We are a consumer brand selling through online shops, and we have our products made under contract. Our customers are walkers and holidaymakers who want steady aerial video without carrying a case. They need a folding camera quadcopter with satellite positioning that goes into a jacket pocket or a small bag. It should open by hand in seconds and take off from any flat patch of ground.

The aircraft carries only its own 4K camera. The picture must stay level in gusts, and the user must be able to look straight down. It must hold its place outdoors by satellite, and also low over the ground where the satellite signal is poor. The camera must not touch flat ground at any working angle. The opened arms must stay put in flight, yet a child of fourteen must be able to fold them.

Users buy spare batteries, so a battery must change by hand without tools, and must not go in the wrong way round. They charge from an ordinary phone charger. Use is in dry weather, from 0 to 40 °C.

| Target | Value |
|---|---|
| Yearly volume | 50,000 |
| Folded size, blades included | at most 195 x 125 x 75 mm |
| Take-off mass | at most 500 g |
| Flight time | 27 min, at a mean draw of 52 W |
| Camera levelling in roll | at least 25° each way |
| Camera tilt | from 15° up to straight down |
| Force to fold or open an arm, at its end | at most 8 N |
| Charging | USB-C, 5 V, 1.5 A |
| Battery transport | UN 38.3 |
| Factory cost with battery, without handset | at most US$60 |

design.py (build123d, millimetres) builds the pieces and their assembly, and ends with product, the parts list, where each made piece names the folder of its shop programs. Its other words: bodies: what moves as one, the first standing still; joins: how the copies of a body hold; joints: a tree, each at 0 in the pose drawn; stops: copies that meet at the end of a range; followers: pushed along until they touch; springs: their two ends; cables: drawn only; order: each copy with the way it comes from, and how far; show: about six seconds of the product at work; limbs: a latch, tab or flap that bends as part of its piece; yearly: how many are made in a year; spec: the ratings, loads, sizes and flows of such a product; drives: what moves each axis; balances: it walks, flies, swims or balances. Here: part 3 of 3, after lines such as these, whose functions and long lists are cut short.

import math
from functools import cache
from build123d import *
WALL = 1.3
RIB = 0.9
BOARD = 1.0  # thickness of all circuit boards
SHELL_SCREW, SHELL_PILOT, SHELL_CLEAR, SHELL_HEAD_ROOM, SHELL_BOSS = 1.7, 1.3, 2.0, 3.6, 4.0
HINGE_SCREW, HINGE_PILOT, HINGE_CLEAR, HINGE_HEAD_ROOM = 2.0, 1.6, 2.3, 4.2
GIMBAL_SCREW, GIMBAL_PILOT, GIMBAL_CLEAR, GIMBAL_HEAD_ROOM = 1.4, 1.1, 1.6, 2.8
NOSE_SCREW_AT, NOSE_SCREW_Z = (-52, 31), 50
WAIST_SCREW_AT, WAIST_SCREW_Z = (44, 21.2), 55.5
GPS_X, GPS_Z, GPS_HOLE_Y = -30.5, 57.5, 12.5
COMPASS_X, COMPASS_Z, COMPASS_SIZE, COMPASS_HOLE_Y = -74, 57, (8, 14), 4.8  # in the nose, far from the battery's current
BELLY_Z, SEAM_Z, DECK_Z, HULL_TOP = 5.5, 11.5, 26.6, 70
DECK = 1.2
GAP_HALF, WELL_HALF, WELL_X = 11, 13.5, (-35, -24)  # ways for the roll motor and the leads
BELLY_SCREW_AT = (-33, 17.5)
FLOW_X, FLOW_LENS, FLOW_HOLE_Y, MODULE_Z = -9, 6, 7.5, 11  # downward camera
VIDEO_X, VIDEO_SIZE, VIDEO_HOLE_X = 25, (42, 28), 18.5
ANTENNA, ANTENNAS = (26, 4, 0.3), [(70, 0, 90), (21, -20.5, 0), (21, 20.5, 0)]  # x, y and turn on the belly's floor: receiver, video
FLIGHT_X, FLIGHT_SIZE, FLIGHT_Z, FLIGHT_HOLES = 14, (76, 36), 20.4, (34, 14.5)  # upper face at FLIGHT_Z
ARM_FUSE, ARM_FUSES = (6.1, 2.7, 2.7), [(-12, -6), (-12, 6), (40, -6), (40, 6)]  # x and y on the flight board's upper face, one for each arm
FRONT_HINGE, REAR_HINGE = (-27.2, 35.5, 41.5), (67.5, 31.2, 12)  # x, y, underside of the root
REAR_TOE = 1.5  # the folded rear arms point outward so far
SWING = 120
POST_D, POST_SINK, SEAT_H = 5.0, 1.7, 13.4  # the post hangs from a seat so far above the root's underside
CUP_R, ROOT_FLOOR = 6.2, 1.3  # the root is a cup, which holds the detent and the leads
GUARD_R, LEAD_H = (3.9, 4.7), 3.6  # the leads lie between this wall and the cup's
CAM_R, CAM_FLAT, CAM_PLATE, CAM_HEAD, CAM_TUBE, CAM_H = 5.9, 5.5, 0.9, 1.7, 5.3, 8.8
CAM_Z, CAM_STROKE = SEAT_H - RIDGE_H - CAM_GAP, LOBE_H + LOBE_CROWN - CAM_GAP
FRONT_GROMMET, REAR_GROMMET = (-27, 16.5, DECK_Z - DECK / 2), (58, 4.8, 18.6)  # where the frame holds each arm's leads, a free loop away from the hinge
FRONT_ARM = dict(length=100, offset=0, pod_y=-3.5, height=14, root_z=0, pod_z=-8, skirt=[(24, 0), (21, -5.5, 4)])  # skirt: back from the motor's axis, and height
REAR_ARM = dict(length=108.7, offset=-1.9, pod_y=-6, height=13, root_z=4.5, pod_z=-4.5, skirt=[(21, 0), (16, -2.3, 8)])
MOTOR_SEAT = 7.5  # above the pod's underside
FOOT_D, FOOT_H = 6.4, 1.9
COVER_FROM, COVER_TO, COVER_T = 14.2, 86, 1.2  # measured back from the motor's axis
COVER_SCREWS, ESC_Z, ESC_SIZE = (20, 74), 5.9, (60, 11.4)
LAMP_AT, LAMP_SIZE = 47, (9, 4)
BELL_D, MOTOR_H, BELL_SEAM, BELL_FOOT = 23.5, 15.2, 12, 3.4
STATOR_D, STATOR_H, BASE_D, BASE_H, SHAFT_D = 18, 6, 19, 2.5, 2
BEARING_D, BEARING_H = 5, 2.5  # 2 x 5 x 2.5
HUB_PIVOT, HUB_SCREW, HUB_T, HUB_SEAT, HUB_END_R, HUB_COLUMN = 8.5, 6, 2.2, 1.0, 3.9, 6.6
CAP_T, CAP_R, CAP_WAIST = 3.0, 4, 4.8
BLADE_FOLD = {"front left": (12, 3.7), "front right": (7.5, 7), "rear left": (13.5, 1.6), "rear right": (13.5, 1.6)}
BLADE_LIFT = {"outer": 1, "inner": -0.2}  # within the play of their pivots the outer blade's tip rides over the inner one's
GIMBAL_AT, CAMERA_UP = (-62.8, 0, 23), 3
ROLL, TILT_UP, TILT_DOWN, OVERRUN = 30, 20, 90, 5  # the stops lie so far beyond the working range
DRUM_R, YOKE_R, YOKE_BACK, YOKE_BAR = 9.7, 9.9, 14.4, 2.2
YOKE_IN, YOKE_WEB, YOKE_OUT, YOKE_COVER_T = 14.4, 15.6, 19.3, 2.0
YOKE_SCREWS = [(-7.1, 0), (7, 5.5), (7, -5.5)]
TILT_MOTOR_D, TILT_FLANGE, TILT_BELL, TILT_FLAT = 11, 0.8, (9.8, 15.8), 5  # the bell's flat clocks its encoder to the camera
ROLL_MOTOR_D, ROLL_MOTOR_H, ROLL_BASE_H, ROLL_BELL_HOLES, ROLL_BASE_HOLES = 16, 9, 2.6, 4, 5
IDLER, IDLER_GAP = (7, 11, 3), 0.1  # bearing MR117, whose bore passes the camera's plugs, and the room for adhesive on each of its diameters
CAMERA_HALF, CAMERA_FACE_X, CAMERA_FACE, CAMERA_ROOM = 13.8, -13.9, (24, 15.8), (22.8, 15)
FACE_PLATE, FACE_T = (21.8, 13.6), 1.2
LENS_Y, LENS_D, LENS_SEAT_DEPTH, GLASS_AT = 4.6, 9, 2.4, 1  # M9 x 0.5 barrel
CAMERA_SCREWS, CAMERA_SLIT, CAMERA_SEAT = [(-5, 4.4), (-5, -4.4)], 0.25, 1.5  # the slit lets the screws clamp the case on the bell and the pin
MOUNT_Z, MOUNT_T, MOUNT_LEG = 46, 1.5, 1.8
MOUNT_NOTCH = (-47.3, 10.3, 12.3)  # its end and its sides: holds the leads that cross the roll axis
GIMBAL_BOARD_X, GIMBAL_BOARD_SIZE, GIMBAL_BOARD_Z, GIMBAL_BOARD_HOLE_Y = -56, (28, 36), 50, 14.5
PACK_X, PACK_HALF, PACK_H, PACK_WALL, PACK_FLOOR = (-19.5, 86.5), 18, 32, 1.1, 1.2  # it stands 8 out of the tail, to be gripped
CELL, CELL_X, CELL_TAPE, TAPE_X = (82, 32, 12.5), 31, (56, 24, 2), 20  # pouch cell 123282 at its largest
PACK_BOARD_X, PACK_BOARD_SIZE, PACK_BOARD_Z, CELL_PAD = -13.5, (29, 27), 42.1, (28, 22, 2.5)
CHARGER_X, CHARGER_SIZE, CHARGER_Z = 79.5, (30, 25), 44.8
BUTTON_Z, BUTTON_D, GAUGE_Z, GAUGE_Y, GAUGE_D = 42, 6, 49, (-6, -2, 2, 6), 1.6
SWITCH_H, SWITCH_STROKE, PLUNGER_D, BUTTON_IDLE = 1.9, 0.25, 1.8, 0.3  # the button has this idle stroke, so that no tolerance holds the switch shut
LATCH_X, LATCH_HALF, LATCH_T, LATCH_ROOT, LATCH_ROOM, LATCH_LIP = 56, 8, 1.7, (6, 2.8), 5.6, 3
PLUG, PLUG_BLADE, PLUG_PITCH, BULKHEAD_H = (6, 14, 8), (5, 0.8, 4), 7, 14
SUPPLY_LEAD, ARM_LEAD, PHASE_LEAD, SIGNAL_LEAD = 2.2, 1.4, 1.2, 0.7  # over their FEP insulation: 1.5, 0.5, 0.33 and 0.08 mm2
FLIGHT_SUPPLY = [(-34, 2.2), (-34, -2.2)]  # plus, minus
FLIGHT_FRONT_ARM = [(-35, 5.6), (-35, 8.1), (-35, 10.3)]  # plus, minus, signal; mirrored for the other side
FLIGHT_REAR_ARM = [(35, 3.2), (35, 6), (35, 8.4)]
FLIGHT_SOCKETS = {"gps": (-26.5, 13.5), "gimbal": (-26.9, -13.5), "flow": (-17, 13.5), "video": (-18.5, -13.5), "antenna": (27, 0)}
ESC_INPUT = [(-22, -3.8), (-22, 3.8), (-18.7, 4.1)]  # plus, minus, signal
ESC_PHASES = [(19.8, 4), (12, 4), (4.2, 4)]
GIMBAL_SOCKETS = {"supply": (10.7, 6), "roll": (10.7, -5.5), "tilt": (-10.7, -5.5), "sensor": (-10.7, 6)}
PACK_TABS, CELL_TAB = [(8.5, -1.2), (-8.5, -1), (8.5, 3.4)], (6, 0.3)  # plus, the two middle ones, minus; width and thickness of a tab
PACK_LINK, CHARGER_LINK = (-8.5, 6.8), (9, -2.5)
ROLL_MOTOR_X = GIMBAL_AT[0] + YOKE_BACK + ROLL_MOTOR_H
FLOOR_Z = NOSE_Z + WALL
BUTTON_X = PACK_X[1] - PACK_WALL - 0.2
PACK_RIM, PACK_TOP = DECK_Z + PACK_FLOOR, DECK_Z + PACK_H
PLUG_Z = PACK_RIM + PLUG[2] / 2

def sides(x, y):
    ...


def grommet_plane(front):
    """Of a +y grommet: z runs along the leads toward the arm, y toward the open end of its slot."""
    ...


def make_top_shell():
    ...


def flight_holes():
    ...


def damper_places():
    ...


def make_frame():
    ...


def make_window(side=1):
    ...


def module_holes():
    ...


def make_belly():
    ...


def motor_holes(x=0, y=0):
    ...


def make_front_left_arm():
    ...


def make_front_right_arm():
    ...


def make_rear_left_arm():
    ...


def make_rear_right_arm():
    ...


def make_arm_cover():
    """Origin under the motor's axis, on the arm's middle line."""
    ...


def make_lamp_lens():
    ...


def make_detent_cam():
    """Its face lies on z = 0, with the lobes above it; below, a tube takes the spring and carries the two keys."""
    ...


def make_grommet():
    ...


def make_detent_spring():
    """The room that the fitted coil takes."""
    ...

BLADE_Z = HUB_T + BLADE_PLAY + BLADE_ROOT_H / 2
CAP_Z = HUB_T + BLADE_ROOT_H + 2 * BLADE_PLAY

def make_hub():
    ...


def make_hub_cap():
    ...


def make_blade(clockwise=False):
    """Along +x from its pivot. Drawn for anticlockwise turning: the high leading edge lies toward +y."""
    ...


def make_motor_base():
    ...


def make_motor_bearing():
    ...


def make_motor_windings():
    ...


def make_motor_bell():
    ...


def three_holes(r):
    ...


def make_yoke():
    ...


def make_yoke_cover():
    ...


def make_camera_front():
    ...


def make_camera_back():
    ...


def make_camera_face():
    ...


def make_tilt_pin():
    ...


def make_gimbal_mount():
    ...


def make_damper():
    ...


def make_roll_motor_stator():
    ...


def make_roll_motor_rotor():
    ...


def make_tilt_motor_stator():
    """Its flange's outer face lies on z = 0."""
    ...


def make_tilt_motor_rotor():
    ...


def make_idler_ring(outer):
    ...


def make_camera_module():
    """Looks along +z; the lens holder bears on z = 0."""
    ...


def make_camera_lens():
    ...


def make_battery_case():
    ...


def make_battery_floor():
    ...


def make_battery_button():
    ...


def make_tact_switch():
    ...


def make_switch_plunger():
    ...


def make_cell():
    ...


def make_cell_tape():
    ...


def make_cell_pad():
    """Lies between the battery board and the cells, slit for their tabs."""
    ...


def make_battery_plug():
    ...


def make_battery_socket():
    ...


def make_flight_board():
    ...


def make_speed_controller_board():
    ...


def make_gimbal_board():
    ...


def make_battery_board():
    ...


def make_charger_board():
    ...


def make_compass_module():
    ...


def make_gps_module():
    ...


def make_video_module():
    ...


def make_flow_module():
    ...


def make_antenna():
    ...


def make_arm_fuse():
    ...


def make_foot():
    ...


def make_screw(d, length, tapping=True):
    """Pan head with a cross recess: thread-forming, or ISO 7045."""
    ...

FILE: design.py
# ================================================================ where the pieces stand
class Corner:
    """One arm with its rotor. hand is 1 where the body lies on the arm's +y side; those rotors turn clockwise."""

    def __init__(self, name, number, hinge, side, arm, heading):
        self.name, self.number, self.side, self.arm = name, number, side, arm
        self.hand = -side if arm is FRONT_ARM else side
        self.hinge = (hinge[0], side * hinge[1], hinge[2])
        self.root = Pos(self.hinge) * Rot(0, 0, heading)
        self.place = self.root * Pos(0, 0, -arm["root_z"])
        self.cover = self.place * Pos(arm["length"], self.hand * arm["offset"], 0)
        self.controller = self.cover * Pos(-sum(COVER_SCREWS) / 2, 0, ESC_Z + BOARD) * Rot(180, 0, 0)
        self.motor = self.place * Pos(arm["length"], self.hand * arm["pod_y"], arm["pod_z"] + MOTOR_SEAT)
        self.hub = self.motor * Pos(0, 0, MOTOR_H)
        seat = grommet_plane(arm is FRONT_ARM)
        handed = lambda v: (v.X, side * v.Y, v.Z)
        self.grommet = Plane(handed(seat.origin), x_dir=handed(seat.x_dir * side), z_dir=handed(seat.z_dir)).location
        self.folds = dict(zip(("outer", "inner"), BLADE_FOLD[name]))
        self.ways = {"outer": self.hand, "inner": -self.hand}  # the sense in which each blade opens
        self.blades = {k: self.hub * Pos(0, -way * HUB_PIVOT, BLADE_Z) * Rot(0, 0, 180 - way * self.folds[k]) * Rot(0, -BLADE_LIFT[k], 0)
                       for k, way in self.ways.items()}

    def copy(self, piece, each=1):
        return [f"{piece}-{each * (self.number - 1) + k + 1}" for k in range(each)]

    def blade(self, which):
        return f"{'Clockwise' if self.hand > 0 else 'Anticlockwise'} blade-{(1 if self.arm is FRONT_ARM else 3) + (which == 'inner')}"

    def at(self, x, y, z):
        """A point of the arm, as for the unmirrored piece."""
        return list((self.place * Pos(x, self.hand * y, z)).position)


CORNERS = [Corner("front left", 1, FRONT_HINGE, -1, FRONT_ARM, 0), Corner("front right", 2, FRONT_HINGE, 1, FRONT_ARM, 0),
           Corner("rear left", 3, REAR_HINGE, -1, REAR_ARM, 180 + REAR_TOE), Corner("rear right", 4, REAR_HINGE, 1, REAR_ARM, 180 - REAR_TOE)]
UPWARD = Rot(180, 0, 0)  # a screw driven from below, a board with its parts hanging
YOKE = Pos(GIMBAL_AT)
CAMERA = YOKE * Rot(0, CAMERA_UP, 0)
FORWARD, BACKWARD = (Plane((0, 0, 0), x_dir=(0, 1, 0), z_dir=(way, 0, 0)).location for way in (-1, 1))
LEFTWARD, RIGHTWARD = Rot(90, 0, 0), Rot(-90, 0, 0)
ROLL_MOTOR = Pos(ROLL_MOTOR_X, 0, GIMBAL_AT[2]) * FORWARD
TILT_MOTOR, TILT_ROTOR = (body * Pos(0, -YOKE_OUT, 0) * RIGHTWARD for body in (YOKE, CAMERA))
YOKE_COVERS = [YOKE * Pos(0, -YOKE_OUT, 0) * LEFTWARD, YOKE * Pos(0, YOKE_OUT, 0) * RIGHTWARD]
LENS_SEAT = CAMERA * Pos(CAMERA_FACE_X + LENS_SEAT_DEPTH, LENS_Y, 0) * FORWARD
FLIGHT_BOARD = Pos(FLIGHT_X, 0, FLIGHT_Z) * UPWARD
GIMBAL_BOARD = Pos(GIMBAL_BOARD_X, 0, GIMBAL_BOARD_Z)
PACK_BOARD = Pos(PACK_BOARD_X + BOARD, 0, PACK_BOARD_Z) * FORWARD * Rot(0, 0, 180)
CHARGER = Pos(CHARGER_X, 0, CHARGER_Z) * BACKWARD
CELL_Z = PACK_RIM + CELL_TAPE[2]

if __name__ == "__main__":
    cover, lens, controller, cam, spring = make_arm_cover(), make_lamp_lens(), make_speed_controller_board(), make_detent_cam(), make_detent_spring()
    base, bearing, windings, bell = make_motor_base(), make_motor_bearing(), make_motor_windings(), make_motor_bell()
    hub, cap, clockwise, anticlockwise = make_hub(), make_hub_cap(), make_blade(True), make_blade()
    yoke_cover, damper, cell, foot, antenna, grommet = make_yoke_cover(), make_damper(), make_cell(), make_foot(), make_antenna(), make_grommet()
    arm_fuse = make_arm_fuse()
    shell_screw, board_screw, hinge_screw, gimbal_screw = make_screw(SHELL_SCREW, 6), make_screw(SHELL_SCREW, 5), make_screw(HINGE_SCREW, 8), make_screw(GIMBAL_SCREW, 5)
    m2_screw, m2_short, m16_screw = make_screw(2, 4, False), make_screw(2, 3, False), make_screw(1.6, 4, False)
    assembly = Compound(children=[
        Location() * make_frame(),  # Frame-1
        Location() * make_top_shell(),  # Top shell-1
        Location() * make_belly(),  # Belly-1
        Location() * make_window(-1),  # Left window-1
        Location() * make_window(1),  # Right window-1
        CORNERS[0].place * make_front_left_arm(),  # Front left arm-1
        CORNERS[1].place * make_front_right_arm(),  # Front right arm-1
        CORNERS[2].place * make_rear_left_arm(),  # Rear left arm-1
        CORNERS[3].place * make_rear_right_arm(),  # Rear right arm-1
        *[c.cover * cover for c in CORNERS],  # Arm cover
        *[c.cover * Pos(-LAMP_AT, 0, 0) * lens for c in CORNERS],  # Lamp lens
        *[c.controller * controller for c in CORNERS],  # Speed controller board
        *[c.cover * Pos(-back, 0, ESC_Z - 1.1) * UPWARD * shell_screw for c in CORNERS for back in COVER_SCREWS],  # Arm cover screw
        *[c.root * Pos(0, 0, CAM_Z) * cam for c in CORNERS],  # Detent cam
        *[c.root * Pos(0, 0, ROOT_FLOOR) * spring for c in CORNERS],  # Detent spring
        *[c.root * Pos(0, 0, -POST_SINK - 1.1) * UPWARD * hinge_screw for c in CORNERS],  # Hinge screw
        *[c.grommet * grommet for c in CORNERS],  # Lead grommet
        *[c.motor * Pos(0, 0, FOOT_H - REAR_HINGE[2] + REAR_ARM["root_z"] - REAR_ARM["pod_z"] - MOTOR_SEAT) * foot for c in CORNERS[2:]],  # Rubber foot
        *[c.motor * base for c in CORNERS],  # Rotor motor base
        *[c.motor * Pos(0, 0, z) * bearing for c in CORNERS for z in (0.5, BELL_SEAM - BEARING_H)],  # Rotor motor bearing
        *[c.motor * windings for c in CORNERS],  # Rotor motor windings
        *[c.motor * bell for c in CORNERS],  # Rotor motor bell
        *[c.motor * Pos(*at, -1.6) * UPWARD * m2_screw for c in CORNERS for at in motor_holes()],  # Motor screw, nylon patch
        *[c.hub * hub for c in CORNERS],  # Propeller hub
        *[c.hub * Pos(x, 0, HUB_SEAT) * m2_short for c in CORNERS for x in (-HUB_SCREW, HUB_SCREW)],  # Hub screw, thread lock
        *[place * clockwise for c in CORNERS if c.hand > 0 for place in c.blades.values()],  # Clockwise blade
        *[place * anticlockwise for c in CORNERS if c.hand < 0 for place in c.blades.values()],  # Anticlockwise blade
        *[c.hub * Pos(0, 0, CAP_Z) * cap for c in CORNERS],  # Hub cap
        *[c.hub * Pos(*at, CAP_Z + CAP_T - 1.5) * shell_screw for c in CORNERS for at in sides(0, HUB_PIVOT)],  # Blade screw
        *[Pos(*at, FLOOR_Z) * damper for at in damper_places()],  # Damper
        Location() * make_gimbal_mount(),  # Gimbal mount-1
        GIMBAL_BOARD * make_gimbal_board(),  # Gimbal board-1
        ROLL_MOTOR * make_roll_motor_stator(),  # Roll motor stator-1
        ROLL_MOTOR * make_roll_motor_rotor(),  # Roll motor rotor-1
        *[ROLL_MOTOR * Pos(*at, -MOUNT_LEG) * UPWARD * m16_screw for at in three_holes(ROLL_BASE_HOLES)],  # Roll motor screw, nylon patch
        *[ROLL_MOTOR * Pos(*at, ROLL_MOTOR_H + YOKE_BAR) * m16_screw for at in three_holes(ROLL_BELL_HOLES)],  # Yoke screw, nylon patch
        YOKE * make_yoke(),  # Yoke-1
        *[place * yoke_cover for place in YOKE_COVERS],  # Yoke cover
        *[place * Pos(*at, RIB) * gimbal_screw for place in YOKE_COVERS for at in YOKE_SCREWS],  # Yoke cover screw
        TILT_MOTOR * make_tilt_motor_stator(),  # Tilt motor stator-1

        TILT_ROTOR * make_tilt_motor_rotor(),  # Tilt motor rotor-1
        YOKE * Pos(0, YOKE_WEB, 0) * RIGHTWARD * make_idler_ring(True),  # Tilt bearing outer ring-1
        YOKE * Pos(0, YOKE_WEB, 0) * RIGHTWARD * make_idler_ring(False),  # Tilt bearing inner ring-1
        YOKE * Pos(0, YOKE_WEB + IDLER[2], 0) * RIGHTWARD * make_tilt_pin(),  # Tilt pin-1
        CAMERA * make_camera_front(),  # Camera front-1
        CAMERA * make_camera_back(),  # Camera back-1
        CAMERA * Pos(CAMERA_FACE_X + FACE_T, 0, 0) * FORWARD * make_camera_face(),  # Camera face-1
        LENS_SEAT * make_camera_module(),  # Camera module-1
        LENS_SEAT * Pos(0, 0, GLASS_AT) * make_camera_lens(),  # Camera lens-1
        *[CAMERA * Pos(-CAMERA_SEAT, *at) * FORWARD * gimbal_screw for at in CAMERA_SCREWS],  # Camera screw
        FLIGHT_BOARD * make_flight_board(),  # Flight board-1
        *[Pos(*at, FLIGHT_Z) * arm_fuse for at in ARM_FUSES],  # Arm fuse
        Pos(GPS_X, 0, GPS_Z - BOARD) * make_gps_module(),  # GPS module-1
        Pos(COMPASS_X, 0, COMPASS_Z - BOARD) * make_compass_module(),  # Compass module-1
        Pos(VIDEO_X, 0, MODULE_Z) * make_video_module(),  # Video module-1
        Pos(FLOW_X, 0, MODULE_Z) * make_flow_module(),  # Optical flow camera-1
        *[Pos(x, y, BELLY_Z + DECK) * Rot(0, 0, turn) * antenna for x, y, turn in ANTENNAS],  # Antenna
        *[Pos(*at, FLIGHT_Z - BOARD) * UPWARD * board_screw for at in flight_holes()],  # Flight board screw
        *[Pos(*at, GPS_Z - BOARD) * UPWARD * board_screw for at in sides(GPS_X, GPS_HOLE_Y)],  # GPS screw
        *[Pos(*at, MODULE_Z + BOARD) * board_screw for at in module_holes()],  # Module screw
        *[Pos(*at, GIMBAL_BOARD_Z + BOARD) * board_screw for at in sides(GIMBAL_BOARD_X, GIMBAL_BOARD_HOLE_Y)],  # Gimbal board screw
        *[Pos(*at, z - WALL) * UPWARD * shell_screw for place, z in ((NOSE_SCREW_AT, NOSE_SCREW_Z), (WAIST_SCREW_AT, WAIST_SCREW_Z)) for at in sides(*place)],  # Top shell screw
        *[Pos(*at, SEAM_Z - WALL) * UPWARD * shell_screw for at in sides(*BELLY_SCREW_AT)],  # Belly screw
        Pos(PACK_X[0], 0, PLUG_Z) * make_battery_plug(),  # Battery plug-1
        Pos(PACK_X[0], 0, PLUG_Z) * make_battery_socket(),  # Battery socket-1
        Location() * make_battery_case(),  # Battery case-1
        Location() * make_battery_floor(),  # Battery floor-1
        Pos(TAPE_X, 0, PACK_RIM) * make_cell_tape(),  # Cell tape-1
        *[Pos(CELL_X, 0, CELL_Z + k * CELL[2]) * cell for k in range(2)],  # Cell
        PACK_BOARD * make_cell_pad(),  # Cell pad-1
        PACK_BOARD * make_battery_board(),  # Battery board-1
        CHARGER * make_charger_board(),  # Charger board-1
        CHARGER * Pos(0, BUTTON_Z - CHARGER_Z, BOARD) * make_tact_switch(),  # Tact switch-1
        CHARGER * Pos(0, BUTTON_Z - CHARGER_Z, BOARD) * make_switch_plunger(),  # Tact switch plunger-1
        Pos(BUTTON_X, 0, BUTTON_Z) * BACKWARD * make_battery_button(),  # Battery button-1
    ])


# ================================================================ product
def made(folder, material, finish, **more):
    return {"folder": folder, "material": material, "finish": finish, **more}


def bought(name, material, finish, grams, **more):
    return {"bought": name, "material": material, "finish": finish, "grams": grams, **more}


def tapped(d, pitch, places, start, end):
    return [{"male": False, "d": d, "pitch": pitch, "from": [*at, start], "to": [*at, end]} for at in places]


def copies(piece, count, first=1):
    return [f"{piece}-{k}" for k in range(first, first + count)]


DARK, LIGHT, BLACK, SILVER = "#6b6b6e plastic", "#c6c6c8 plastic", "#2a2a2c plastic", "#c4c5c8 paint"
ROTOR_MOTOR = "brushless outrunner motor 1806, 1800 KV, 7.4 V, 7 A, shaft 2"
ROLL_MOTOR_NAME = "brushless gimbal motor 1303 with Hall encoder, 5 V, 0.4 A, 0.006 N m"
TILT_MOTOR_NAME = "brushless gimbal motor 0804 with Hall encoder, flanged, 5 V, 0.3 A, 0.003 N m"
CAMERA_NAME = "4K camera module with M9 120 degree lens and inertial sensor, 3.3 V, 0.5 W"
SWITCH_NAME = "tact switch 4.2 x 2.8 x 1.9, surface mount, 50 mA"
PIECES = {
    "Frame": made("frame", "ABS", DARK), "Top shell": made("top_shell", "ABS", LIGHT), "Belly": made("belly", "ABS", DARK),
    "Left window": made("left_window", "PC", "#151517 plastic"), "Right window": made("right_window", "PC", "#151517 plastic"),
    **{f"{c.name.capitalize()} arm": made(c.name.replace(" ", "_") + "_arm", "ABS", DARK) for c in CORNERS},
    "Arm cover": made("arm_cover", "ABS", DARK), "Lamp lens": made("lamp_lens", "PC", "clear"),
    "Detent cam": made("detent_cam", "acetal (POM)", "white plastic"), "Detent spring": made("detent_spring", "stainless steel 304", "stainless steel"),
    "Propeller hub": made("propeller_hub", "PA6-GF30", BLACK), "Hub cap": made("hub_cap", "PA6-GF30", BLACK),
    "Clockwise blade": made("clockwise_blade", "PA6-GF30", "#3c3c3f plastic"), "Anticlockwise blade": made("anticlockwise_blade", "PA6-GF30", "#3c3c3f plastic"),
    "Gimbal mount": made("gimbal_mount", "PC", BLACK), "Yoke": made("yoke", "ABS", SILVER), "Yoke cover": made("yoke_cover", "ABS", SILVER),
    "Camera front": made("camera_front", "ABS", SILVER), "Camera back": made("camera_back", "ABS", SILVER),
    "Camera face": made("camera_face", "PC", "#1c1c1e plastic"), "Tilt pin": made("tilt_pin", "PC", BLACK),
    "Battery case": made("battery_case", "PC-ABS V0", DARK), "Battery floor": made("battery_floor", "PC-ABS V0", DARK), "Battery button": made("battery_button", "ABS", LIGHT),
    **{name: made(name.lower().replace(" ", "_"), "FR4", "green") for name in ("Flight board", "Speed controller board", "Gimbal board", "Battery board", "Charger board")},
    "Rotor motor base": bought(ROTOR_MOTOR, "aluminium", "black anodised", 2.3, threads=tapped(2, 0.4, motor_holes(), 0, BASE_H)),
    "Rotor motor bearing": bought(ROTOR_MOTOR, "bearing steel", "steel", 0.2),
    "Rotor motor windings": bought(ROTOR_MOTOR, "copper on silicon steel", "copper", 7.5),
    "Rotor motor bell": bought(ROTOR_MOTOR, "aluminium and steel", "aluminium", 7.5, threads=tapped(2, 0.4, [(-HUB_SCREW, 0), (HUB_SCREW, 0)], MOTOR_H, MOTOR_H - 2.6)),
    "Roll motor stator": bought(ROLL_MOTOR_NAME, "aluminium, copper on silicon steel", "black anodised", 3.2, threads=tapped(1.6, 0.35, three_holes(ROLL_BASE_HOLES), 0, ROLL_BASE_H)),
    "Roll motor rotor": bought(ROLL_MOTOR_NAME, "aluminium and steel", "black anodised", 2.8, threads=tapped(1.6, 0.35, three_holes(ROLL_BELL_HOLES), ROLL_MOTOR_H, ROLL_MOTOR_H - 2.4)),
    "Tilt motor stator": bought(TILT_MOTOR_NAME, "aluminium, copper on silicon steel", "black anodised", 1.8),
    "Tilt motor rotor": bought(TILT_MOTOR_NAME, "aluminium and steel", "steel", 1.4),
    "Tilt bearing outer ring": bought("ball bearing MR117ZZ 7 x 11 x 3", "stainless steel", "steel", 0.5),
    "Tilt bearing inner ring": bought("ball bearing MR117ZZ 7 x 11 x 3", "stainless steel", "steel", 0.25),
    "Damper": bought("silicone anti-vibration damper ball 7 x 6.5, neck 3.4", "silicone", "black rubber", 0.22),
    "Lead grommet": bought("silicone grommet, bore 3, for a 5 hole in 1.2 sheet", "silicone", "black rubber", 0.1),
    "Rubber foot": bought("self-adhesive rubber foot 6.4 x 1.9, 1 kg", "rubber", "black rubber", 0.07),
    "Camera module": bought(CAMERA_NAME, "circuit board and plastics", "black plastic", 2.5),
    "Camera lens": bought(CAMERA_NAME, "glass", "#24443c plastic", 0.1),  # coated glass
    "GPS module": bought("GPS receiver module with 18 x 18 patch antenna, 5 V, 0.2 W, 6-pin socket, and a 4-pin one for a compass", "circuit board and ceramic", "#d8c8a8 plastic", 7),
    "Compass module": bought("three-axis compass module, 3.3 V, 0.01 W, with a 4-core lead and plug", "circuit board", "#1f5a34 plastic", 0.3),
    "Video module": bought("5 GHz Wi-Fi video transmitter module with two antenna leads, 5 V, 1.8 W", "circuit board", "#1f5a34 plastic", 6),
    "Optical flow camera": bought("optical flow camera module, 5 V, 0.1 W, 4-pin socket", "circuit board and plastics", "black plastic", 1.2),
    "Battery plug": bought("blade battery connector, 2 poles, 30 A, male", "PA6 and plated brass", "black plastic", 1.4),
    "Battery socket": bought("blade battery connector, 2 poles, 30 A, female, for a circuit board", "PA6 and plated brass", "black plastic", 1.3),
    "Cell": bought("lithium polymer pouch cell 123282, 3.7 V, 3.5 Ah, 10 C, solder tabs", "foil pouch, lithium polymer", "silver foil", 68),
    "Tact switch": bought(SWITCH_NAME, "plastics and steel", "steel", 0.04), "Tact switch plunger": bought(SWITCH_NAME, "PA6", "black plastic", 0.01),
    "Antenna": bought("self-adhesive film antenna 26 x 4, 2.4 and 5 GHz, with coaxial lead", "copper on polyimide", "black plastic", 0.1),
    "Arm fuse": bought("surface-mount fuse 10 A, 6.1 x 2.7 x 2.7", "ceramic and plated brass", "#d8c8a8 plastic", 0.1),
    "Cell tape": bought("double-sided foam tape 56 x 24 x 2", "foam", "black foam", 0.3),
    "Cell pad": bought("self-adhesive insulating foam pad 28 x 22 x 2.5, flame-retardant, slit", "foam", "black foam", 0.2),
    **{name: {"bought": "TAPPING 1.7x6"} for name in ("Arm cover screw", "Blade screw", "Top shell screw", "Belly screw")},
    **{name: {"bought": "TAPPING 1.7x5"} for name in ("Flight board screw", "GPS screw", "Module screw", "Gimbal board screw")},
    **{name: {"bought": "TAPPING 1.4x5"} for name in ("Yoke cover screw", "Camera screw")},
    **{name: {"bought": "ISO7045 M1.6x4"} for name in ("Roll motor screw, nylon patch", "Yoke screw, nylon patch")},
    "Hinge screw": {"bought": "TAPPING 2x8"}, "Motor screw, nylon patch": {"bought": "ISO7045 M2x4"}, "Hub screw, thread lock": {"bought": "ISO7045 M2x3", "finish": "blackened steel"},
}
UP, DOWN, AHEAD, ASTERN, LEFT, RIGHT = [0, 0, 1], [0, 0, -1], [-1, 0, 0], [1, 0, 0], [0, -1, 0], [0, 1, 0]
BEFORE_LENS, BEHIND_LENS = (list((Rot(0, CAMERA_UP, 0) * Pos(way, 0, 0)).position) for way in (-1, 1))
BLADE_SWING = 122  # each way from straight; a degree or two further the blade's neck meets the hub's column


def spot(place, x=0, y=0, z=0):
    return list((place * Pos(x, y, z)).position)


def put(names, way=None, travel=20):
    names = [names] if isinstance(names, str) else names
    return {"put": names, "from": way, "travel": travel} if way else {"put": names}


def lead(d, colour, *runs):
    """A cable along runs of (body, corners), bent at three diameters. Between two runs it hangs free."""
    through = []
    for body, run in runs:
        corners = [Vector(p) for p in run]
        ways = [(b - a).normalized() for a, b in zip(corners, corners[1:])]
        stations = [(corners[0], ways[0])]
        for here, before, after in zip(corners[1:], ways, ways[1:]):
            half = math.radians(before.get_angle(after)) / 2
            reach, rise = 3 * d * math.tan(half), 3 * d * (1 / math.cos(half) - 1)
            stations += [(here - before * reach, before), (here + (after - before).normalized() * rise, (before + after).normalized()), (here + after * reach, after)]
        through += [[body, list(p), list(way)] for p, way in [*stations, (corners[-1], ways[-1])]]
    return {"d": d, "finish": f"{colour} rubber", "through": through}


def arm_leads(c):
    """Plus, minus and signal from the flight board through the grommet and the root to the controller, and three phases on to the motor.
    In the root the leads lie on its floor and turn with it. From there to the grommet they hang in a free loop, 28 long at the front and 32 at the rear,
    whose radius stays above 5.5 through the whole swing."""
    arm, body, side, leads = c.arm, f"{c.name} arm", c.side, []
    under_board = lambda x, y, z: spot(c.controller, x, y, ESC_Z + BOARD - z)
    trough = (GUARD_R[1] + CUP_R) / 2
    for k, (d, colour, height, across, up) in enumerate(((ARM_LEAD, "red", 0.7, -0.7, -0.3), (ARM_LEAD, "black", 2.1, 0.7, -0.3), (SIGNAL_LEAD, "white", 3.15, 0, 0.85))):
        held = lambda along, inward=0: spot(c.grommet, -side * across if arm is REAR_ARM else side * across, up + inward, along)
        x, y = (FLIGHT_FRONT_ARM if arm is FRONT_ARM else FLIGHT_REAR_ARM)[k]
        pad = (FLIGHT_X + x, side * y, FLIGHT_Z - BOARD - d / 2)
        if arm is FRONT_ARM:
            below = held(pad[2] - FRONT_GROMMET[2])
            inside, way_out = [pad, (below[0], *pad[1:]), below, held(3), held(7, 1)], [(-5.2, trough)]
        else:
            inside, way_out = [pad, (pad[0] + 2.5, *pad[1:]), held(-2.8), held(2.5)], [(-4.7, 6.9), (-1.9, trough)]
        z, (x, y), low = arm["root_z"] + ROOT_FLOOR + height, ESC_INPUT[k], COVER_T + 0.8 + 1.2 * (k == 2)
        lane = math.copysign(4.2 + 0.9 * (k == 2), y)
        along = [*[c.at(*p, z) for p in (*way_out, (1, trough), (5.7, 3.7), (10, 3.7))], under_board(-32, lane, low), under_board(x - 3.5, lane, low), under_board(x, y, ESC_Z)]
        leads.append(lead(d, colour, ("frame", inside), (body, along)))
    seat = arm["pod_z"] + MOTOR_SEAT
    for k, colour in enumerate(("red", "black", "yellow")):
        (x, y), low = ESC_PHASES[k], 4.4 - 1.2 * k
        lane = arm["pod_y"] + 1 + (k - 1) * PHASE_LEAD
        leads.append(lead(PHASE_LEAD, colour, (body, [under_board(x, y, ESC_Z), under_board(x + 3.5, y, low), under_board(29.6, y, low),
                                                      c.at(arm["length"] - 15, lane, seat + 2.4), c.at(arm["length"] - BASE_D / 2 + 0.2, lane, seat + 1.8)])))
    return leads


def gimbal_leads():
    """Those that cross the roll axis are held in the damped mount's notches. From there each hangs in a loop under the roll motor to the yoke's other side,
    and rolls in that loop as the yoke turns. The video lead goes on from the mount to the frame in a second loop."""
    socket = lambda name, aside=0: spot(GIMBAL_BOARD * Pos(0, aside, 0), *GIMBAL_SOCKETS[name], BOARD + 1.5)
    x, _, z = GIMBAL_AT
    back, notch, leg, top = x + YOKE_BACK, sum(MOUNT_NOTCH[1:]) / 2, GAP_HALF + 1.5, GIMBAL_BOARD_Z + BOARD + 1.5
    plate = MOUNT_Z + MOUNT_T

    def under_board(name, aside, side, at, over):
        y = GIMBAL_SOCKETS[name][1] + aside
        return [socket(name, aside), (-74.5, y, top), (-74.5, y + side * 4.5, plate + over), (at, side * notch, plate + over), (at, side * leg, z - 4)]

    def into_camera(at, up, end):
        return [("yoke", [(at, 16.5, z - 4.8), (at, 17.5, z + up), (x + 11.5, 17.5, z + up), (x + 7, 20.7, z + up), (x - 1, 20.7, z + up), (x - 1, 16.5, z + up)]),
                ("camera", [spot(CAMERA, -0.8, 10, up), spot(LENS_SEAT, end, -up, -10.2)])]

    leads = [lead(0.8, "black", ("frame", under_board("sensor", 0, -1, back + 2.7, 1.8)), *into_camera(back + 2.7, -0.7, 1.5)),
             lead(1.2, "black", ("frame", [(VIDEO_X - 20, -8, MODULE_Z + BOARD + 1), (0, -8, 13), (-5, -8, 14.4), (-17, -8, 14.4), (-23, -10, 8.5), (-34, -11, 8.5),
                                           (-34, -notch, plate + 3.5), (-42, -notch, plate + 3.5), (-42, -notch, 38), (back + 4.4, -leg, z - 4)]), *into_camera(back + 4.4, 0.7, -0.5))]
    for s, colour in ((-0.45, "black"), (0.45, "grey")):  # each motor has a lead for its phases and, beside it, one for its encoder
        at = back + 2.2 + s
        leads += [lead(0.8, colour, ("frame", [socket("roll", s), (-38, s - 5.5, top), (-35.6, s - 9.9, 45), (-35.6, s - 9.9, 31), (ROLL_MOTOR_X - 1.3, s - 9.9, 28), (ROLL_MOTOR_X - 1.3, -ROLL_MOTOR_D / 2, z + 1 + 2 * s)])),
                  lead(0.8, colour, ("frame", under_board("tilt", s, 1, at, 0.7)), ("yoke", [(at, -16.5, z - 4.8), (at, -17.3, z + s), (x + TILT_MOTOR_D / 2, -17.3, z + s)]))]
    return leads


def body_leads():
    """A lead of several cores, flat or coaxial, is drawn as one cable"""
    flight = lambda name, z: spot(FLIGHT_BOARD, *FLIGHT_SOCKETS[name], z)
    plugged = lambda name: [flight(name, BOARD + 2), flight(name, 10.5)]
    leads = []
    for colour, (x, y) in zip(("red", "black"), FLIGHT_SUPPLY):
        pad, pole, turn = spot(FLIGHT_BOARD, x, y, BOARD + SUPPLY_LEAD / 2), -math.copysign(PLUG_PITCH / 2, y), PACK_X[0] - PLUG[0] - 3.1 * SUPPLY_LEAD
        leads.append(lead(SUPPLY_LEAD, colour, ("frame", [(PACK_X[0] - PLUG[0], pole, PLUG_Z), (turn, pole, PLUG_Z), (turn, *pad[1:]), pad])))
    leads += [lead(CELL_TAB[1], "grey", ("battery", [spot(PACK_BOARD, *at, -CELL_PAD[2]), spot(PACK_BOARD, *at)])) for at in PACK_TABS]
    link, charger, side = spot(PACK_BOARD, *PACK_LINK, BOARD + 1.5), spot(CHARGER, *CHARGER_LINK, -1.5), CELL[1] / 2 + 0.35
    compass, socket = COMPASS_Z - BOARD - 0.4, spot(GIMBAL_BOARD, *GIMBAL_SOCKETS["supply"], BOARD + 1.5)
    # the leads to what the belly carries have service loops: they are plugged in with the belly 40 away
    service_loop = lambda s: [(4, s * 18.5, 9), (30, s * 18.5, 9), (30, s * 18.5, 15.3), (1.2, s * 18.5, 15.3)]
    return leads + [
        lead(0.6, "white", ("battery", [link, (link[0], side, link[2]), (-8, side, link[2]), (2, side, charger[2]), (charger[0], side, charger[2]), charger])),
        lead(0.8, "white", ("frame", [(COMPASS_X + 2, 0, compass), (-66, 0, compass), (-60, 0, 57.5), (-47, 0, 57.5), (-42, 0, compass), (GPS_X - 7, 0, compass)])),
        # the GPS module's six cores run as two twisted threes, one with plus and one with minus
        *[lead(0.8, colour, ("frame", [*[(x + s, y, z) for x, y, z in plugged("gps")], (-33.8, s - 7, 10), (-33.8, s - 7, 41), (GPS_X + 7.2, s, 48), (GPS_X + 7.2, s, GPS_Z - BOARD - 2.9)]))
          for s, colour in ((-0.5, "red"), (0.5, "black"))],
        lead(0.8, "grey", ("frame", [*plugged("gimbal"), (-33.8, 7, 10), (-33.8, 7, 44), (-37.5, *socket[1:]), socket])),
        lead(0.8, "grey", ("frame", [*plugged("flow"), *service_loop(-1), (1.2, 0, 13), (FLOW_X - 2, 0, MODULE_Z + BOARD + 1)])),
        lead(0.8, "grey", ("frame", [*plugged("video"), *service_loop(1), (1.2, 8, 13), (VIDEO_X - 20, 8, MODULE_Z + BOARD + 1)])),
        # coaxial leads to the antennas
        lead(1.1, "grey", ("frame", [flight("antenna", BOARD + 1.4), (50, 0, 18), (52, 0, 8.5), (52, 16, 8), (61, 16, 8), (61, -16, 8), (ANTENNAS[0][0], -16, 7.8), (*ANTENNAS[0][:2], 7.4)])),
        *[lead(1.1, "grey", ("frame", [(VIDEO_X + 17, s * 11, MODULE_Z + BOARD + 0.5), (VIDEO_X + 17, y, 12.5), (33, y, 7.6), (x, y, 7.4)])) for s, (x, y, _) in zip((-1, 1), ANTENNAS[1:])]]


def propeller_steps(c):
    return [put(c.copy("Propeller hub"), UP), put(c.copy("Hub screw, thread lock", 2), UP), put(c.blade("inner"), UP), put(c.blade("outer"), UP),
            put(c.copy("Hub cap"), UP), put(c.copy("Blade screw", 2), UP)]


def arm_group(c):
    steps = [put(f"{c.name.capitalize()} arm-1"), put(stator_of(c) + c.copy("Rotor motor bell"), UP, 30), put(c.copy("Motor screw, nylon patch", 4), DOWN),
             put(c.copy("Speed controller board"), DOWN), put(f"@{c.name} cover", DOWN), put(c.copy("Arm cover screw", 2), DOWN)]
    if c.arm is REAR_ARM:
        steps += [put(f"Rubber foot-{c.number - 2}", DOWN), *propeller_steps(c)]
    return [{"group": f"{c.name} cover", "steps": [put(c.copy("Arm cover")), put(c.copy("Lamp lens"), UP)]}, {"group": f"{c.name} arm", "steps": steps}]


def stator_of(c):
    return c.copy("Rotor motor base") + c.copy("Rotor motor bearing", 2) + c.copy("Rotor motor windings")


# the gimbal mount, with its board and the roll motor's stator, floats on four dampers, but is counted with the frame
BODIES, JOINTS, STOPS, FOLLOWERS = {"frame": ["Frame-1"]}, [], [], []
for c in CORNERS:
    arm, rotor, piece = f"{c.name} arm", f"{c.name} rotor", f"{c.name.capitalize()} arm-1"
    seat = "Top shell-1" if c.arm is FRONT_ARM else "Frame-1"
    opened = {f"{k.name} arm": SWING for k in CORNERS if k.side == c.side and k.number <= c.number}
    straight = {f"{c.name} {k} blade": 90 + fold for k, fold in c.folds.items()}
    BODIES[arm] = [piece, *c.copy("Arm cover"), *c.copy("Lamp lens"), *c.copy("Speed controller board"), *c.copy("Arm cover screw", 2), *stator_of(c), *c.copy("Motor screw, nylon patch", 4),
                   *([f"Rubber foot-{c.number - 2}"] if c.arm is REAR_ARM else [])]
    BODIES[rotor] = [*c.copy("Rotor motor bell"), *c.copy("Propeller hub"), *c.copy("Hub screw, thread lock", 2), *c.copy("Hub cap"), *c.copy("Blade screw", 2)]
    BODIES[f"{c.name} detent"] = c.copy("Detent cam")
    JOINTS += [{"name": arm, "type": "hinge", "on": "frame", "moves": arm, "at": c.hinge, "axis": [0, 0, -c.hand], "range": [0, SWING], "holds_by": [*c.copy("Detent cam"), seat], "lifted": True,
                "after": {k: v for k, v in opened.items() if k != arm}},
               {"name": f"{c.name} detent", "type": "slide", "on": arm, "moves": f"{c.name} detent", "at": spot(c.root, z=CAM_Z), "axis": DOWN, "range": [0, CAM_STROKE]},
               {"name": rotor, "type": "hinge", "on": arm, "moves": rotor, "at": spot(c.hub), "axis": [0, 0, -c.hand], "after": {**opened, **straight}}]
    STOPS += [{"joint": arm, "at": angle, "between": [piece, "Frame-1"]} for angle in (0, SWING)]
    STOPS += [{"joint": arm, "at": SWING, "between": [piece, "Belly-1"]}] if c.arm is REAR_ARM else []
    FOLLOWERS.append({"joint": f"{c.name} detent", "between": [*c.copy("Detent cam"), seat], "toward": -1})
    for k, way in c.ways.items():
        blade = f"{c.name} {k} blade"
        BODIES[blade] = [c.blade(k)]
        # spinning throws a blade straight; at rest only the friction of its own weight keeps it where it is put
        JOINTS.append({"name": blade, "type": "hinge", "on": rotor, "moves": blade, "at": spot(c.blades[k]), "axis": [0, 0, way], "holds_by": "load",
                       "range": [straight[blade] - BLADE_SWING, straight[blade] + BLADE_SWING], "after": {**opened, **{n: v for n, v in straight.items() if n != blade}}})
BODIES["yoke"] = ["Yoke-1", "Roll motor rotor-1", *copies("Yoke screw, nylon patch", 3), *copies("Yoke cover", 2), *copies("Yoke cover screw", 6), "Tilt motor stator-1", "Tilt bearing outer ring-1"]
BODIES["camera"] = ["Camera front-1", "Camera back-1", "Camera face-1", "Camera module-1", "Camera lens-1", *copies("Camera screw", 2), "Tilt motor rotor-1", "Tilt pin-1", "Tilt bearing inner ring-1"]
BODIES["battery"] = ["Battery case-1", "Battery floor-1", "Battery socket-1", "Battery board-1", "Charger board-1", "Tact switch-1", "Cell tape-1", "Cell pad-1", *copies("Cell", 2)]
BODIES["button"], BODIES["plunger"] = ["Battery button-1"], ["Tact switch plunger-1"]
LATCH_LIFT, BUTTON_STROKE = 5.8, BUTTON_IDLE + SWITCH_STROKE
JOINTS += [{"name": "gimbal roll", "type": "hinge", "on": "frame", "moves": "yoke", "at": GIMBAL_AT, "axis": ASTERN, "range": [-ROLL, ROLL]},
           {"name": "gimbal tilt", "type": "hinge", "on": "yoke", "moves": "camera", "at": GIMBAL_AT, "axis": LEFT, "range": [CAMERA_UP - TILT_UP, CAMERA_UP + TILT_DOWN]},
           {"name": "battery", "type": "slide", "on": "frame", "moves": "battery", "at": [CELL_X, 0, DECK_Z], "axis": ASTERN, "range": [0, 105], "comes_out": True,
            "after": {"battery latch": LATCH_LIFT}, "holds_by": ["Battery floor-1", "Frame-1"]},
           *[{"name": name, "type": "slide", "on": "battery", "moves": name, "at": [CHARGER_X + BOARD + SWITCH_H, 0, BUTTON_Z], "axis": AHEAD, "range": [0, stroke]}
             for name, stroke in (("button", BUTTON_STROKE), ("plunger", SWITCH_STROKE))]]
STOPS += [{"joint": "button", "at": 0, "between": ["Battery button-1", "Battery case-1"]}, {"joint": "button", "at": BUTTON_STROKE, "between": ["Battery button-1", "Tact switch-1"]}]

product = {
    "name": "Folding GPS camera quadcopter",
    "yearly": 50000,
    "pieces": PIECES,
    "bodies": BODIES,
    "joints": JOINTS,
    "stops": STOPS,
    "joins": [["Left window-1", "Frame-1", "glue"], ["Right window-1", "Frame-1", "glue"], ["Battery plug-1", "Frame-1", "glue"], ["Compass module-1", "Top shell-1", "glue"],
              *[[*c.copy("Lamp lens"), *c.copy("Arm cover"), "glue"] for c in CORNERS],
              *[[f"Rubber foot-{c.number - 2}", f"{c.name.capitalize()} arm-1", "glue"] for c in CORNERS[2:]],
              *[[damper, held, "snap"] for damper in copies("Damper", 4) for held in ("Frame-1", "Gimbal mount-1")],
              ["Camera face-1", "Camera front-1", "glue"], ["Camera module-1", "Camera front-1", "glue"], ["Camera lens-1", "Camera module-1", "glue"],
              ["Tilt motor rotor-1", "Camera front-1", "clamp"],
              ["Tilt pin-1", "Camera front-1", "clamp"], ["Tilt pin-1", "Tilt bearing inner ring-1", "glue"], ["Tilt bearing outer ring-1", "Yoke-1", "glue"],
              # the floor is welded in ultrasonically; a film of tape, which isn't drawn, joins the two cells
              ["Battery floor-1", "Battery case-1", "weld"], ["Battery socket-1", "Battery floor-1", "glue"], ["Cell tape-1", "Battery floor-1", "glue"],
              ["Cell-1", "Cell tape-1", "glue"], ["Cell-2", "Cell-1", "glue"], ["Cell pad-1", "Battery board-1", "glue"],
              ["Battery socket-1", "Battery board-1", "solder"], ["Tact switch-1", "Charger board-1", "solder"],
              *[[fuse, "Flight board-1", "solder"] for fuse in copies("Arm fuse", 4)],
              *[[grommet, "Frame-1", "press"] for grommet in copies("Lead grommet", 4)], *[[antenna, "Belly-1", "glue"] for antenna in copies("Antenna", 3)]],
    "followers": [*FOLLOWERS, {"joint": "plunger", "between": ["Tact switch plunger-1", "Battery button-1"], "toward": -1}],
    "springs": [{"copy": c.copy("Detent spring")[0], "from": [f"{c.name} arm", spot(c.root, z=ROOT_FLOOR)], "to": [f"{c.name} detent", spot(c.root, z=CAM_Z - CAM_PLATE)]} for c in CORNERS],
    "limbs": [{"name": "battery latch", "of": "Battery floor-1", "box": [[LATCH_X + 1, -LATCH_HALF - 0.3, DECK_Z - LATCH_LIP - 1], [PACK_X[1] + 1, LATCH_HALF + 0.3, DECK_Z + LATCH_ROOM + 1]],
               "at": [LATCH_X + 1, 0, DECK_Z + LATCH_T / 2], "axis": LEFT, "range": [0, LATCH_LIFT]}],
    "drives": [*[{"joint": f"{c.name} rotor", "by": [*c.copy("Rotor motor windings"), *c.copy("Rotor motor bell")], "rated": 0.02, "peak": 0.035, "speed": 66000} for c in CORNERS],
               {"joint": "gimbal roll", "by": ["Roll motor stator-1", "Roll motor rotor-1"], "rated": 0.004, "peak": 0.006, "speed": 120},
               {"joint": "gimbal tilt", "by": ["Tilt motor stator-1", "Tilt motor rotor-1"], "rated": 0.002, "peak": 0.003, "speed": 120}],
    "balances": True,  # it flies
    # Rails
    #   7.4 V, 7 A mean and 28 A peak: two cells, battery board (40 A fuse, power switch in the plus lead, protection that trips at about 40 A, thermistor),
    #     30 A socket and plug, flight board (a 10 A fuse in the plus lead of each arm), four speed controllers
    #   5 V, 1.5 A into the battery's USB-C socket: charger board (balance charger with the thermistor's cut-off, button and gauge), by a six-core flat lead to the battery board
    #   5 V, 1.5 A: step-down converter on the flight board, to the gimbal board, the video module, the GPS module and the optical flow camera
    #   3.3 V: a regulator on each board, for its processor and sensors
    # Drivers and inputs
    #   each rotor motor (6.6 A peak): three half bridges on the speed controller in its arm, by three phase leads; the arm's lamp is on that board
    #   each speed controller: plus, minus and signal from the flight board, through the arm's root
    #   roll and tilt motors with their Hall encoders: a three-phase driver each on the gimbal board, by two three-core leads on one plug
    #   camera: its video lead to the video module and its inertial sensor's to the gimbal board, both through the hollow tilt pin
    #   GPS, optical flow camera, video module, gimbal board: a keyed socket each on the flight board, of which no two take the same plug; the compass plugs into the GPS module
    #   stop: by the handset, through the 2.4 GHz receiver on the flight board; the battery's button switches all power off, and so does drawing the battery out
    "cables": [*[cable for c in CORNERS for cable in arm_leads(c)], *gimbal_leads(), *body_leads()],
    "order": [*[group for c in CORNERS for group in arm_group(c)],
              {"group": "gimbal mount", "steps": [put("Gimbal mount-1"), put(["Roll motor stator-1", "Roll motor rotor-1"], AHEAD, 30), put(copies("Roll motor screw, nylon patch", 3), ASTERN),
                                                  put("Gimbal board-1", UP), put(copies("Gimbal board screw", 2), UP)]},
              {"group": "camera front", "steps": [put("Camera front-1"), put(["Camera module-1", "Camera lens-1"], BEHIND_LENS)]},
              {"group": "top shell", "steps": [put("Top shell-1"), put("GPS module-1", DOWN, 30), put(copies("GPS screw", 2), DOWN), put("Compass module-1", DOWN)]},
              {"group": "flight board", "steps": [put("Flight board-1"), put(copies("Arm fuse", 4), UP)]},
              {"group": "belly", "steps": [put("Belly-1"), put(copies("Antenna", 3), UP), put(["Video module-1", "Optical flow camera-1"], UP), put(copies("Module screw", 4), UP)]},
              # the cells' tabs are soldered on the battery board's open face, and the charger is plugged in, before the case goes over them
              {"group": "battery board", "steps": [put("Battery board-1"), put("Battery socket-1", AHEAD), put("Cell pad-1", ASTERN)]},
              {"group": "cells", "steps": [put("Cell-1"), put("Cell-2", UP), put("@battery board", AHEAD)]},
              {"group": "charger", "steps": [put("Charger board-1"), put(["Tact switch-1", "Tact switch plunger-1"], ASTERN)]},
              {"group": "battery case", "steps": [put("Battery case-1"), {"put": ["Battery button-1"], "path": [[-10, 0, 0], [0, 0, -30]]}]},
              {"group": "battery", "steps": [put("Battery floor-1"), put("Cell tape-1", UP), put("@cells", UP, 35), put("@charger", UP, 35), put("@battery case", UP, 35)]},
              put("Frame-1"), put(["Left window-1", "Right window-1"], AHEAD, 30), put("Battery plug-1", UP, 40),
              put(copies("Damper", 4), UP, 30), put("@gimbal mount", UP, 55),
              put("Yoke-1", AHEAD, 45), put(copies("Yoke screw, nylon patch", 3), AHEAD, 40), put("Camera back-1", AHEAD, 40),
              put(["Tilt motor stator-1", "Tilt motor rotor-1"], LEFT), put(["Tilt bearing outer ring-1", "Tilt bearing inner ring-1"], RIGHT),
              # the camera's plugs go out through the bearing as its front is put on, and the pin is then slipped over their leads
              put("@camera front", BEFORE_LENS, 30), put("Tilt pin-1", RIGHT), put(copies("Camera screw", 2), BEFORE_LENS), put("Camera face-1", BEFORE_LENS),
              put("Yoke cover-1", LEFT), put(copies("Yoke cover screw", 3), LEFT), put("Yoke cover-2", RIGHT), put(copies("Yoke cover screw", 3, 4), RIGHT),
              # each grommet comes on its arm's leads and is slid into its slot; the leads are lap-soldered on the flight board's open face
              put("@front left arm", LEFT, 30), put("@front right arm", RIGHT, 30), put(copies("Detent spring", 2), UP), put(copies("Detent cam", 2), UP),
              *[{"put": c.copy("Lead grommet"), "path": [[0, -8 * c.side, 0], [0, 0, 40]]} for c in CORNERS[:2]],
              put("@top shell", UP, 35), put(copies("Top shell screw", 4), DOWN, 50), put(copies("Hinge screw", 2), DOWN),
              put("@flight board", DOWN), put(copies("Flight board screw", 4), DOWN),
              put(copies("Detent cam", 2, 3), DOWN), put(copies("Detent spring", 2, 3), DOWN),
              put("@rear left arm", DOWN, 40), put("@rear right arm", DOWN, 40), put(copies("Lead grommet", 2, 3), DOWN),
              put("@belly", DOWN), put(copies("Belly screw", 2) + copies("Hinge screw", 2, 3), DOWN),
              *propeller_steps(CORNERS[0]), *propeller_steps(CORNERS[1]), put("@battery", ASTERN, 105)],
    "show": [{"move": {f"{c.name} arm": SWING for c in CORNERS[:2]}, "seconds": 0.9},
             {"move": {f"{c.name} arm": SWING for c in CORNERS[2:]}, "seconds": 0.9},
             {"move": {f"{c.name} outer blade": 90 + c.folds["outer"] for c in CORNERS}, "seconds": 0.4},
             {"move": {f"{c.name} inner blade": 90 + c.folds["inner"] for c in CORNERS}, "seconds": 0.4},
             {"move": {"button": BUTTON_STROKE}, "seconds": 0.1}, {"light": True, "seconds": 0.1}, {"move": {"button": 0}, "seconds": 0.1},
             *[{"move": {**{f"{c.name} rotor": 1080 * (k + 1) for c in CORNERS}, "gimbal roll": roll, "gimbal tilt": tilt}, "seconds": 1, "steady": True}
               for k, (roll, tilt) in enumerate(((20, CAMERA_UP), (-20, 30), (0, CAMERA_UP + TILT_DOWN), (0, CAMERA_UP)))]],
    "spec": {"size": [170, 105, 70], "grams": 400, "volts": 7.4, "watts": 52, "run_hours": 0.45, "rpm": 11000},
}
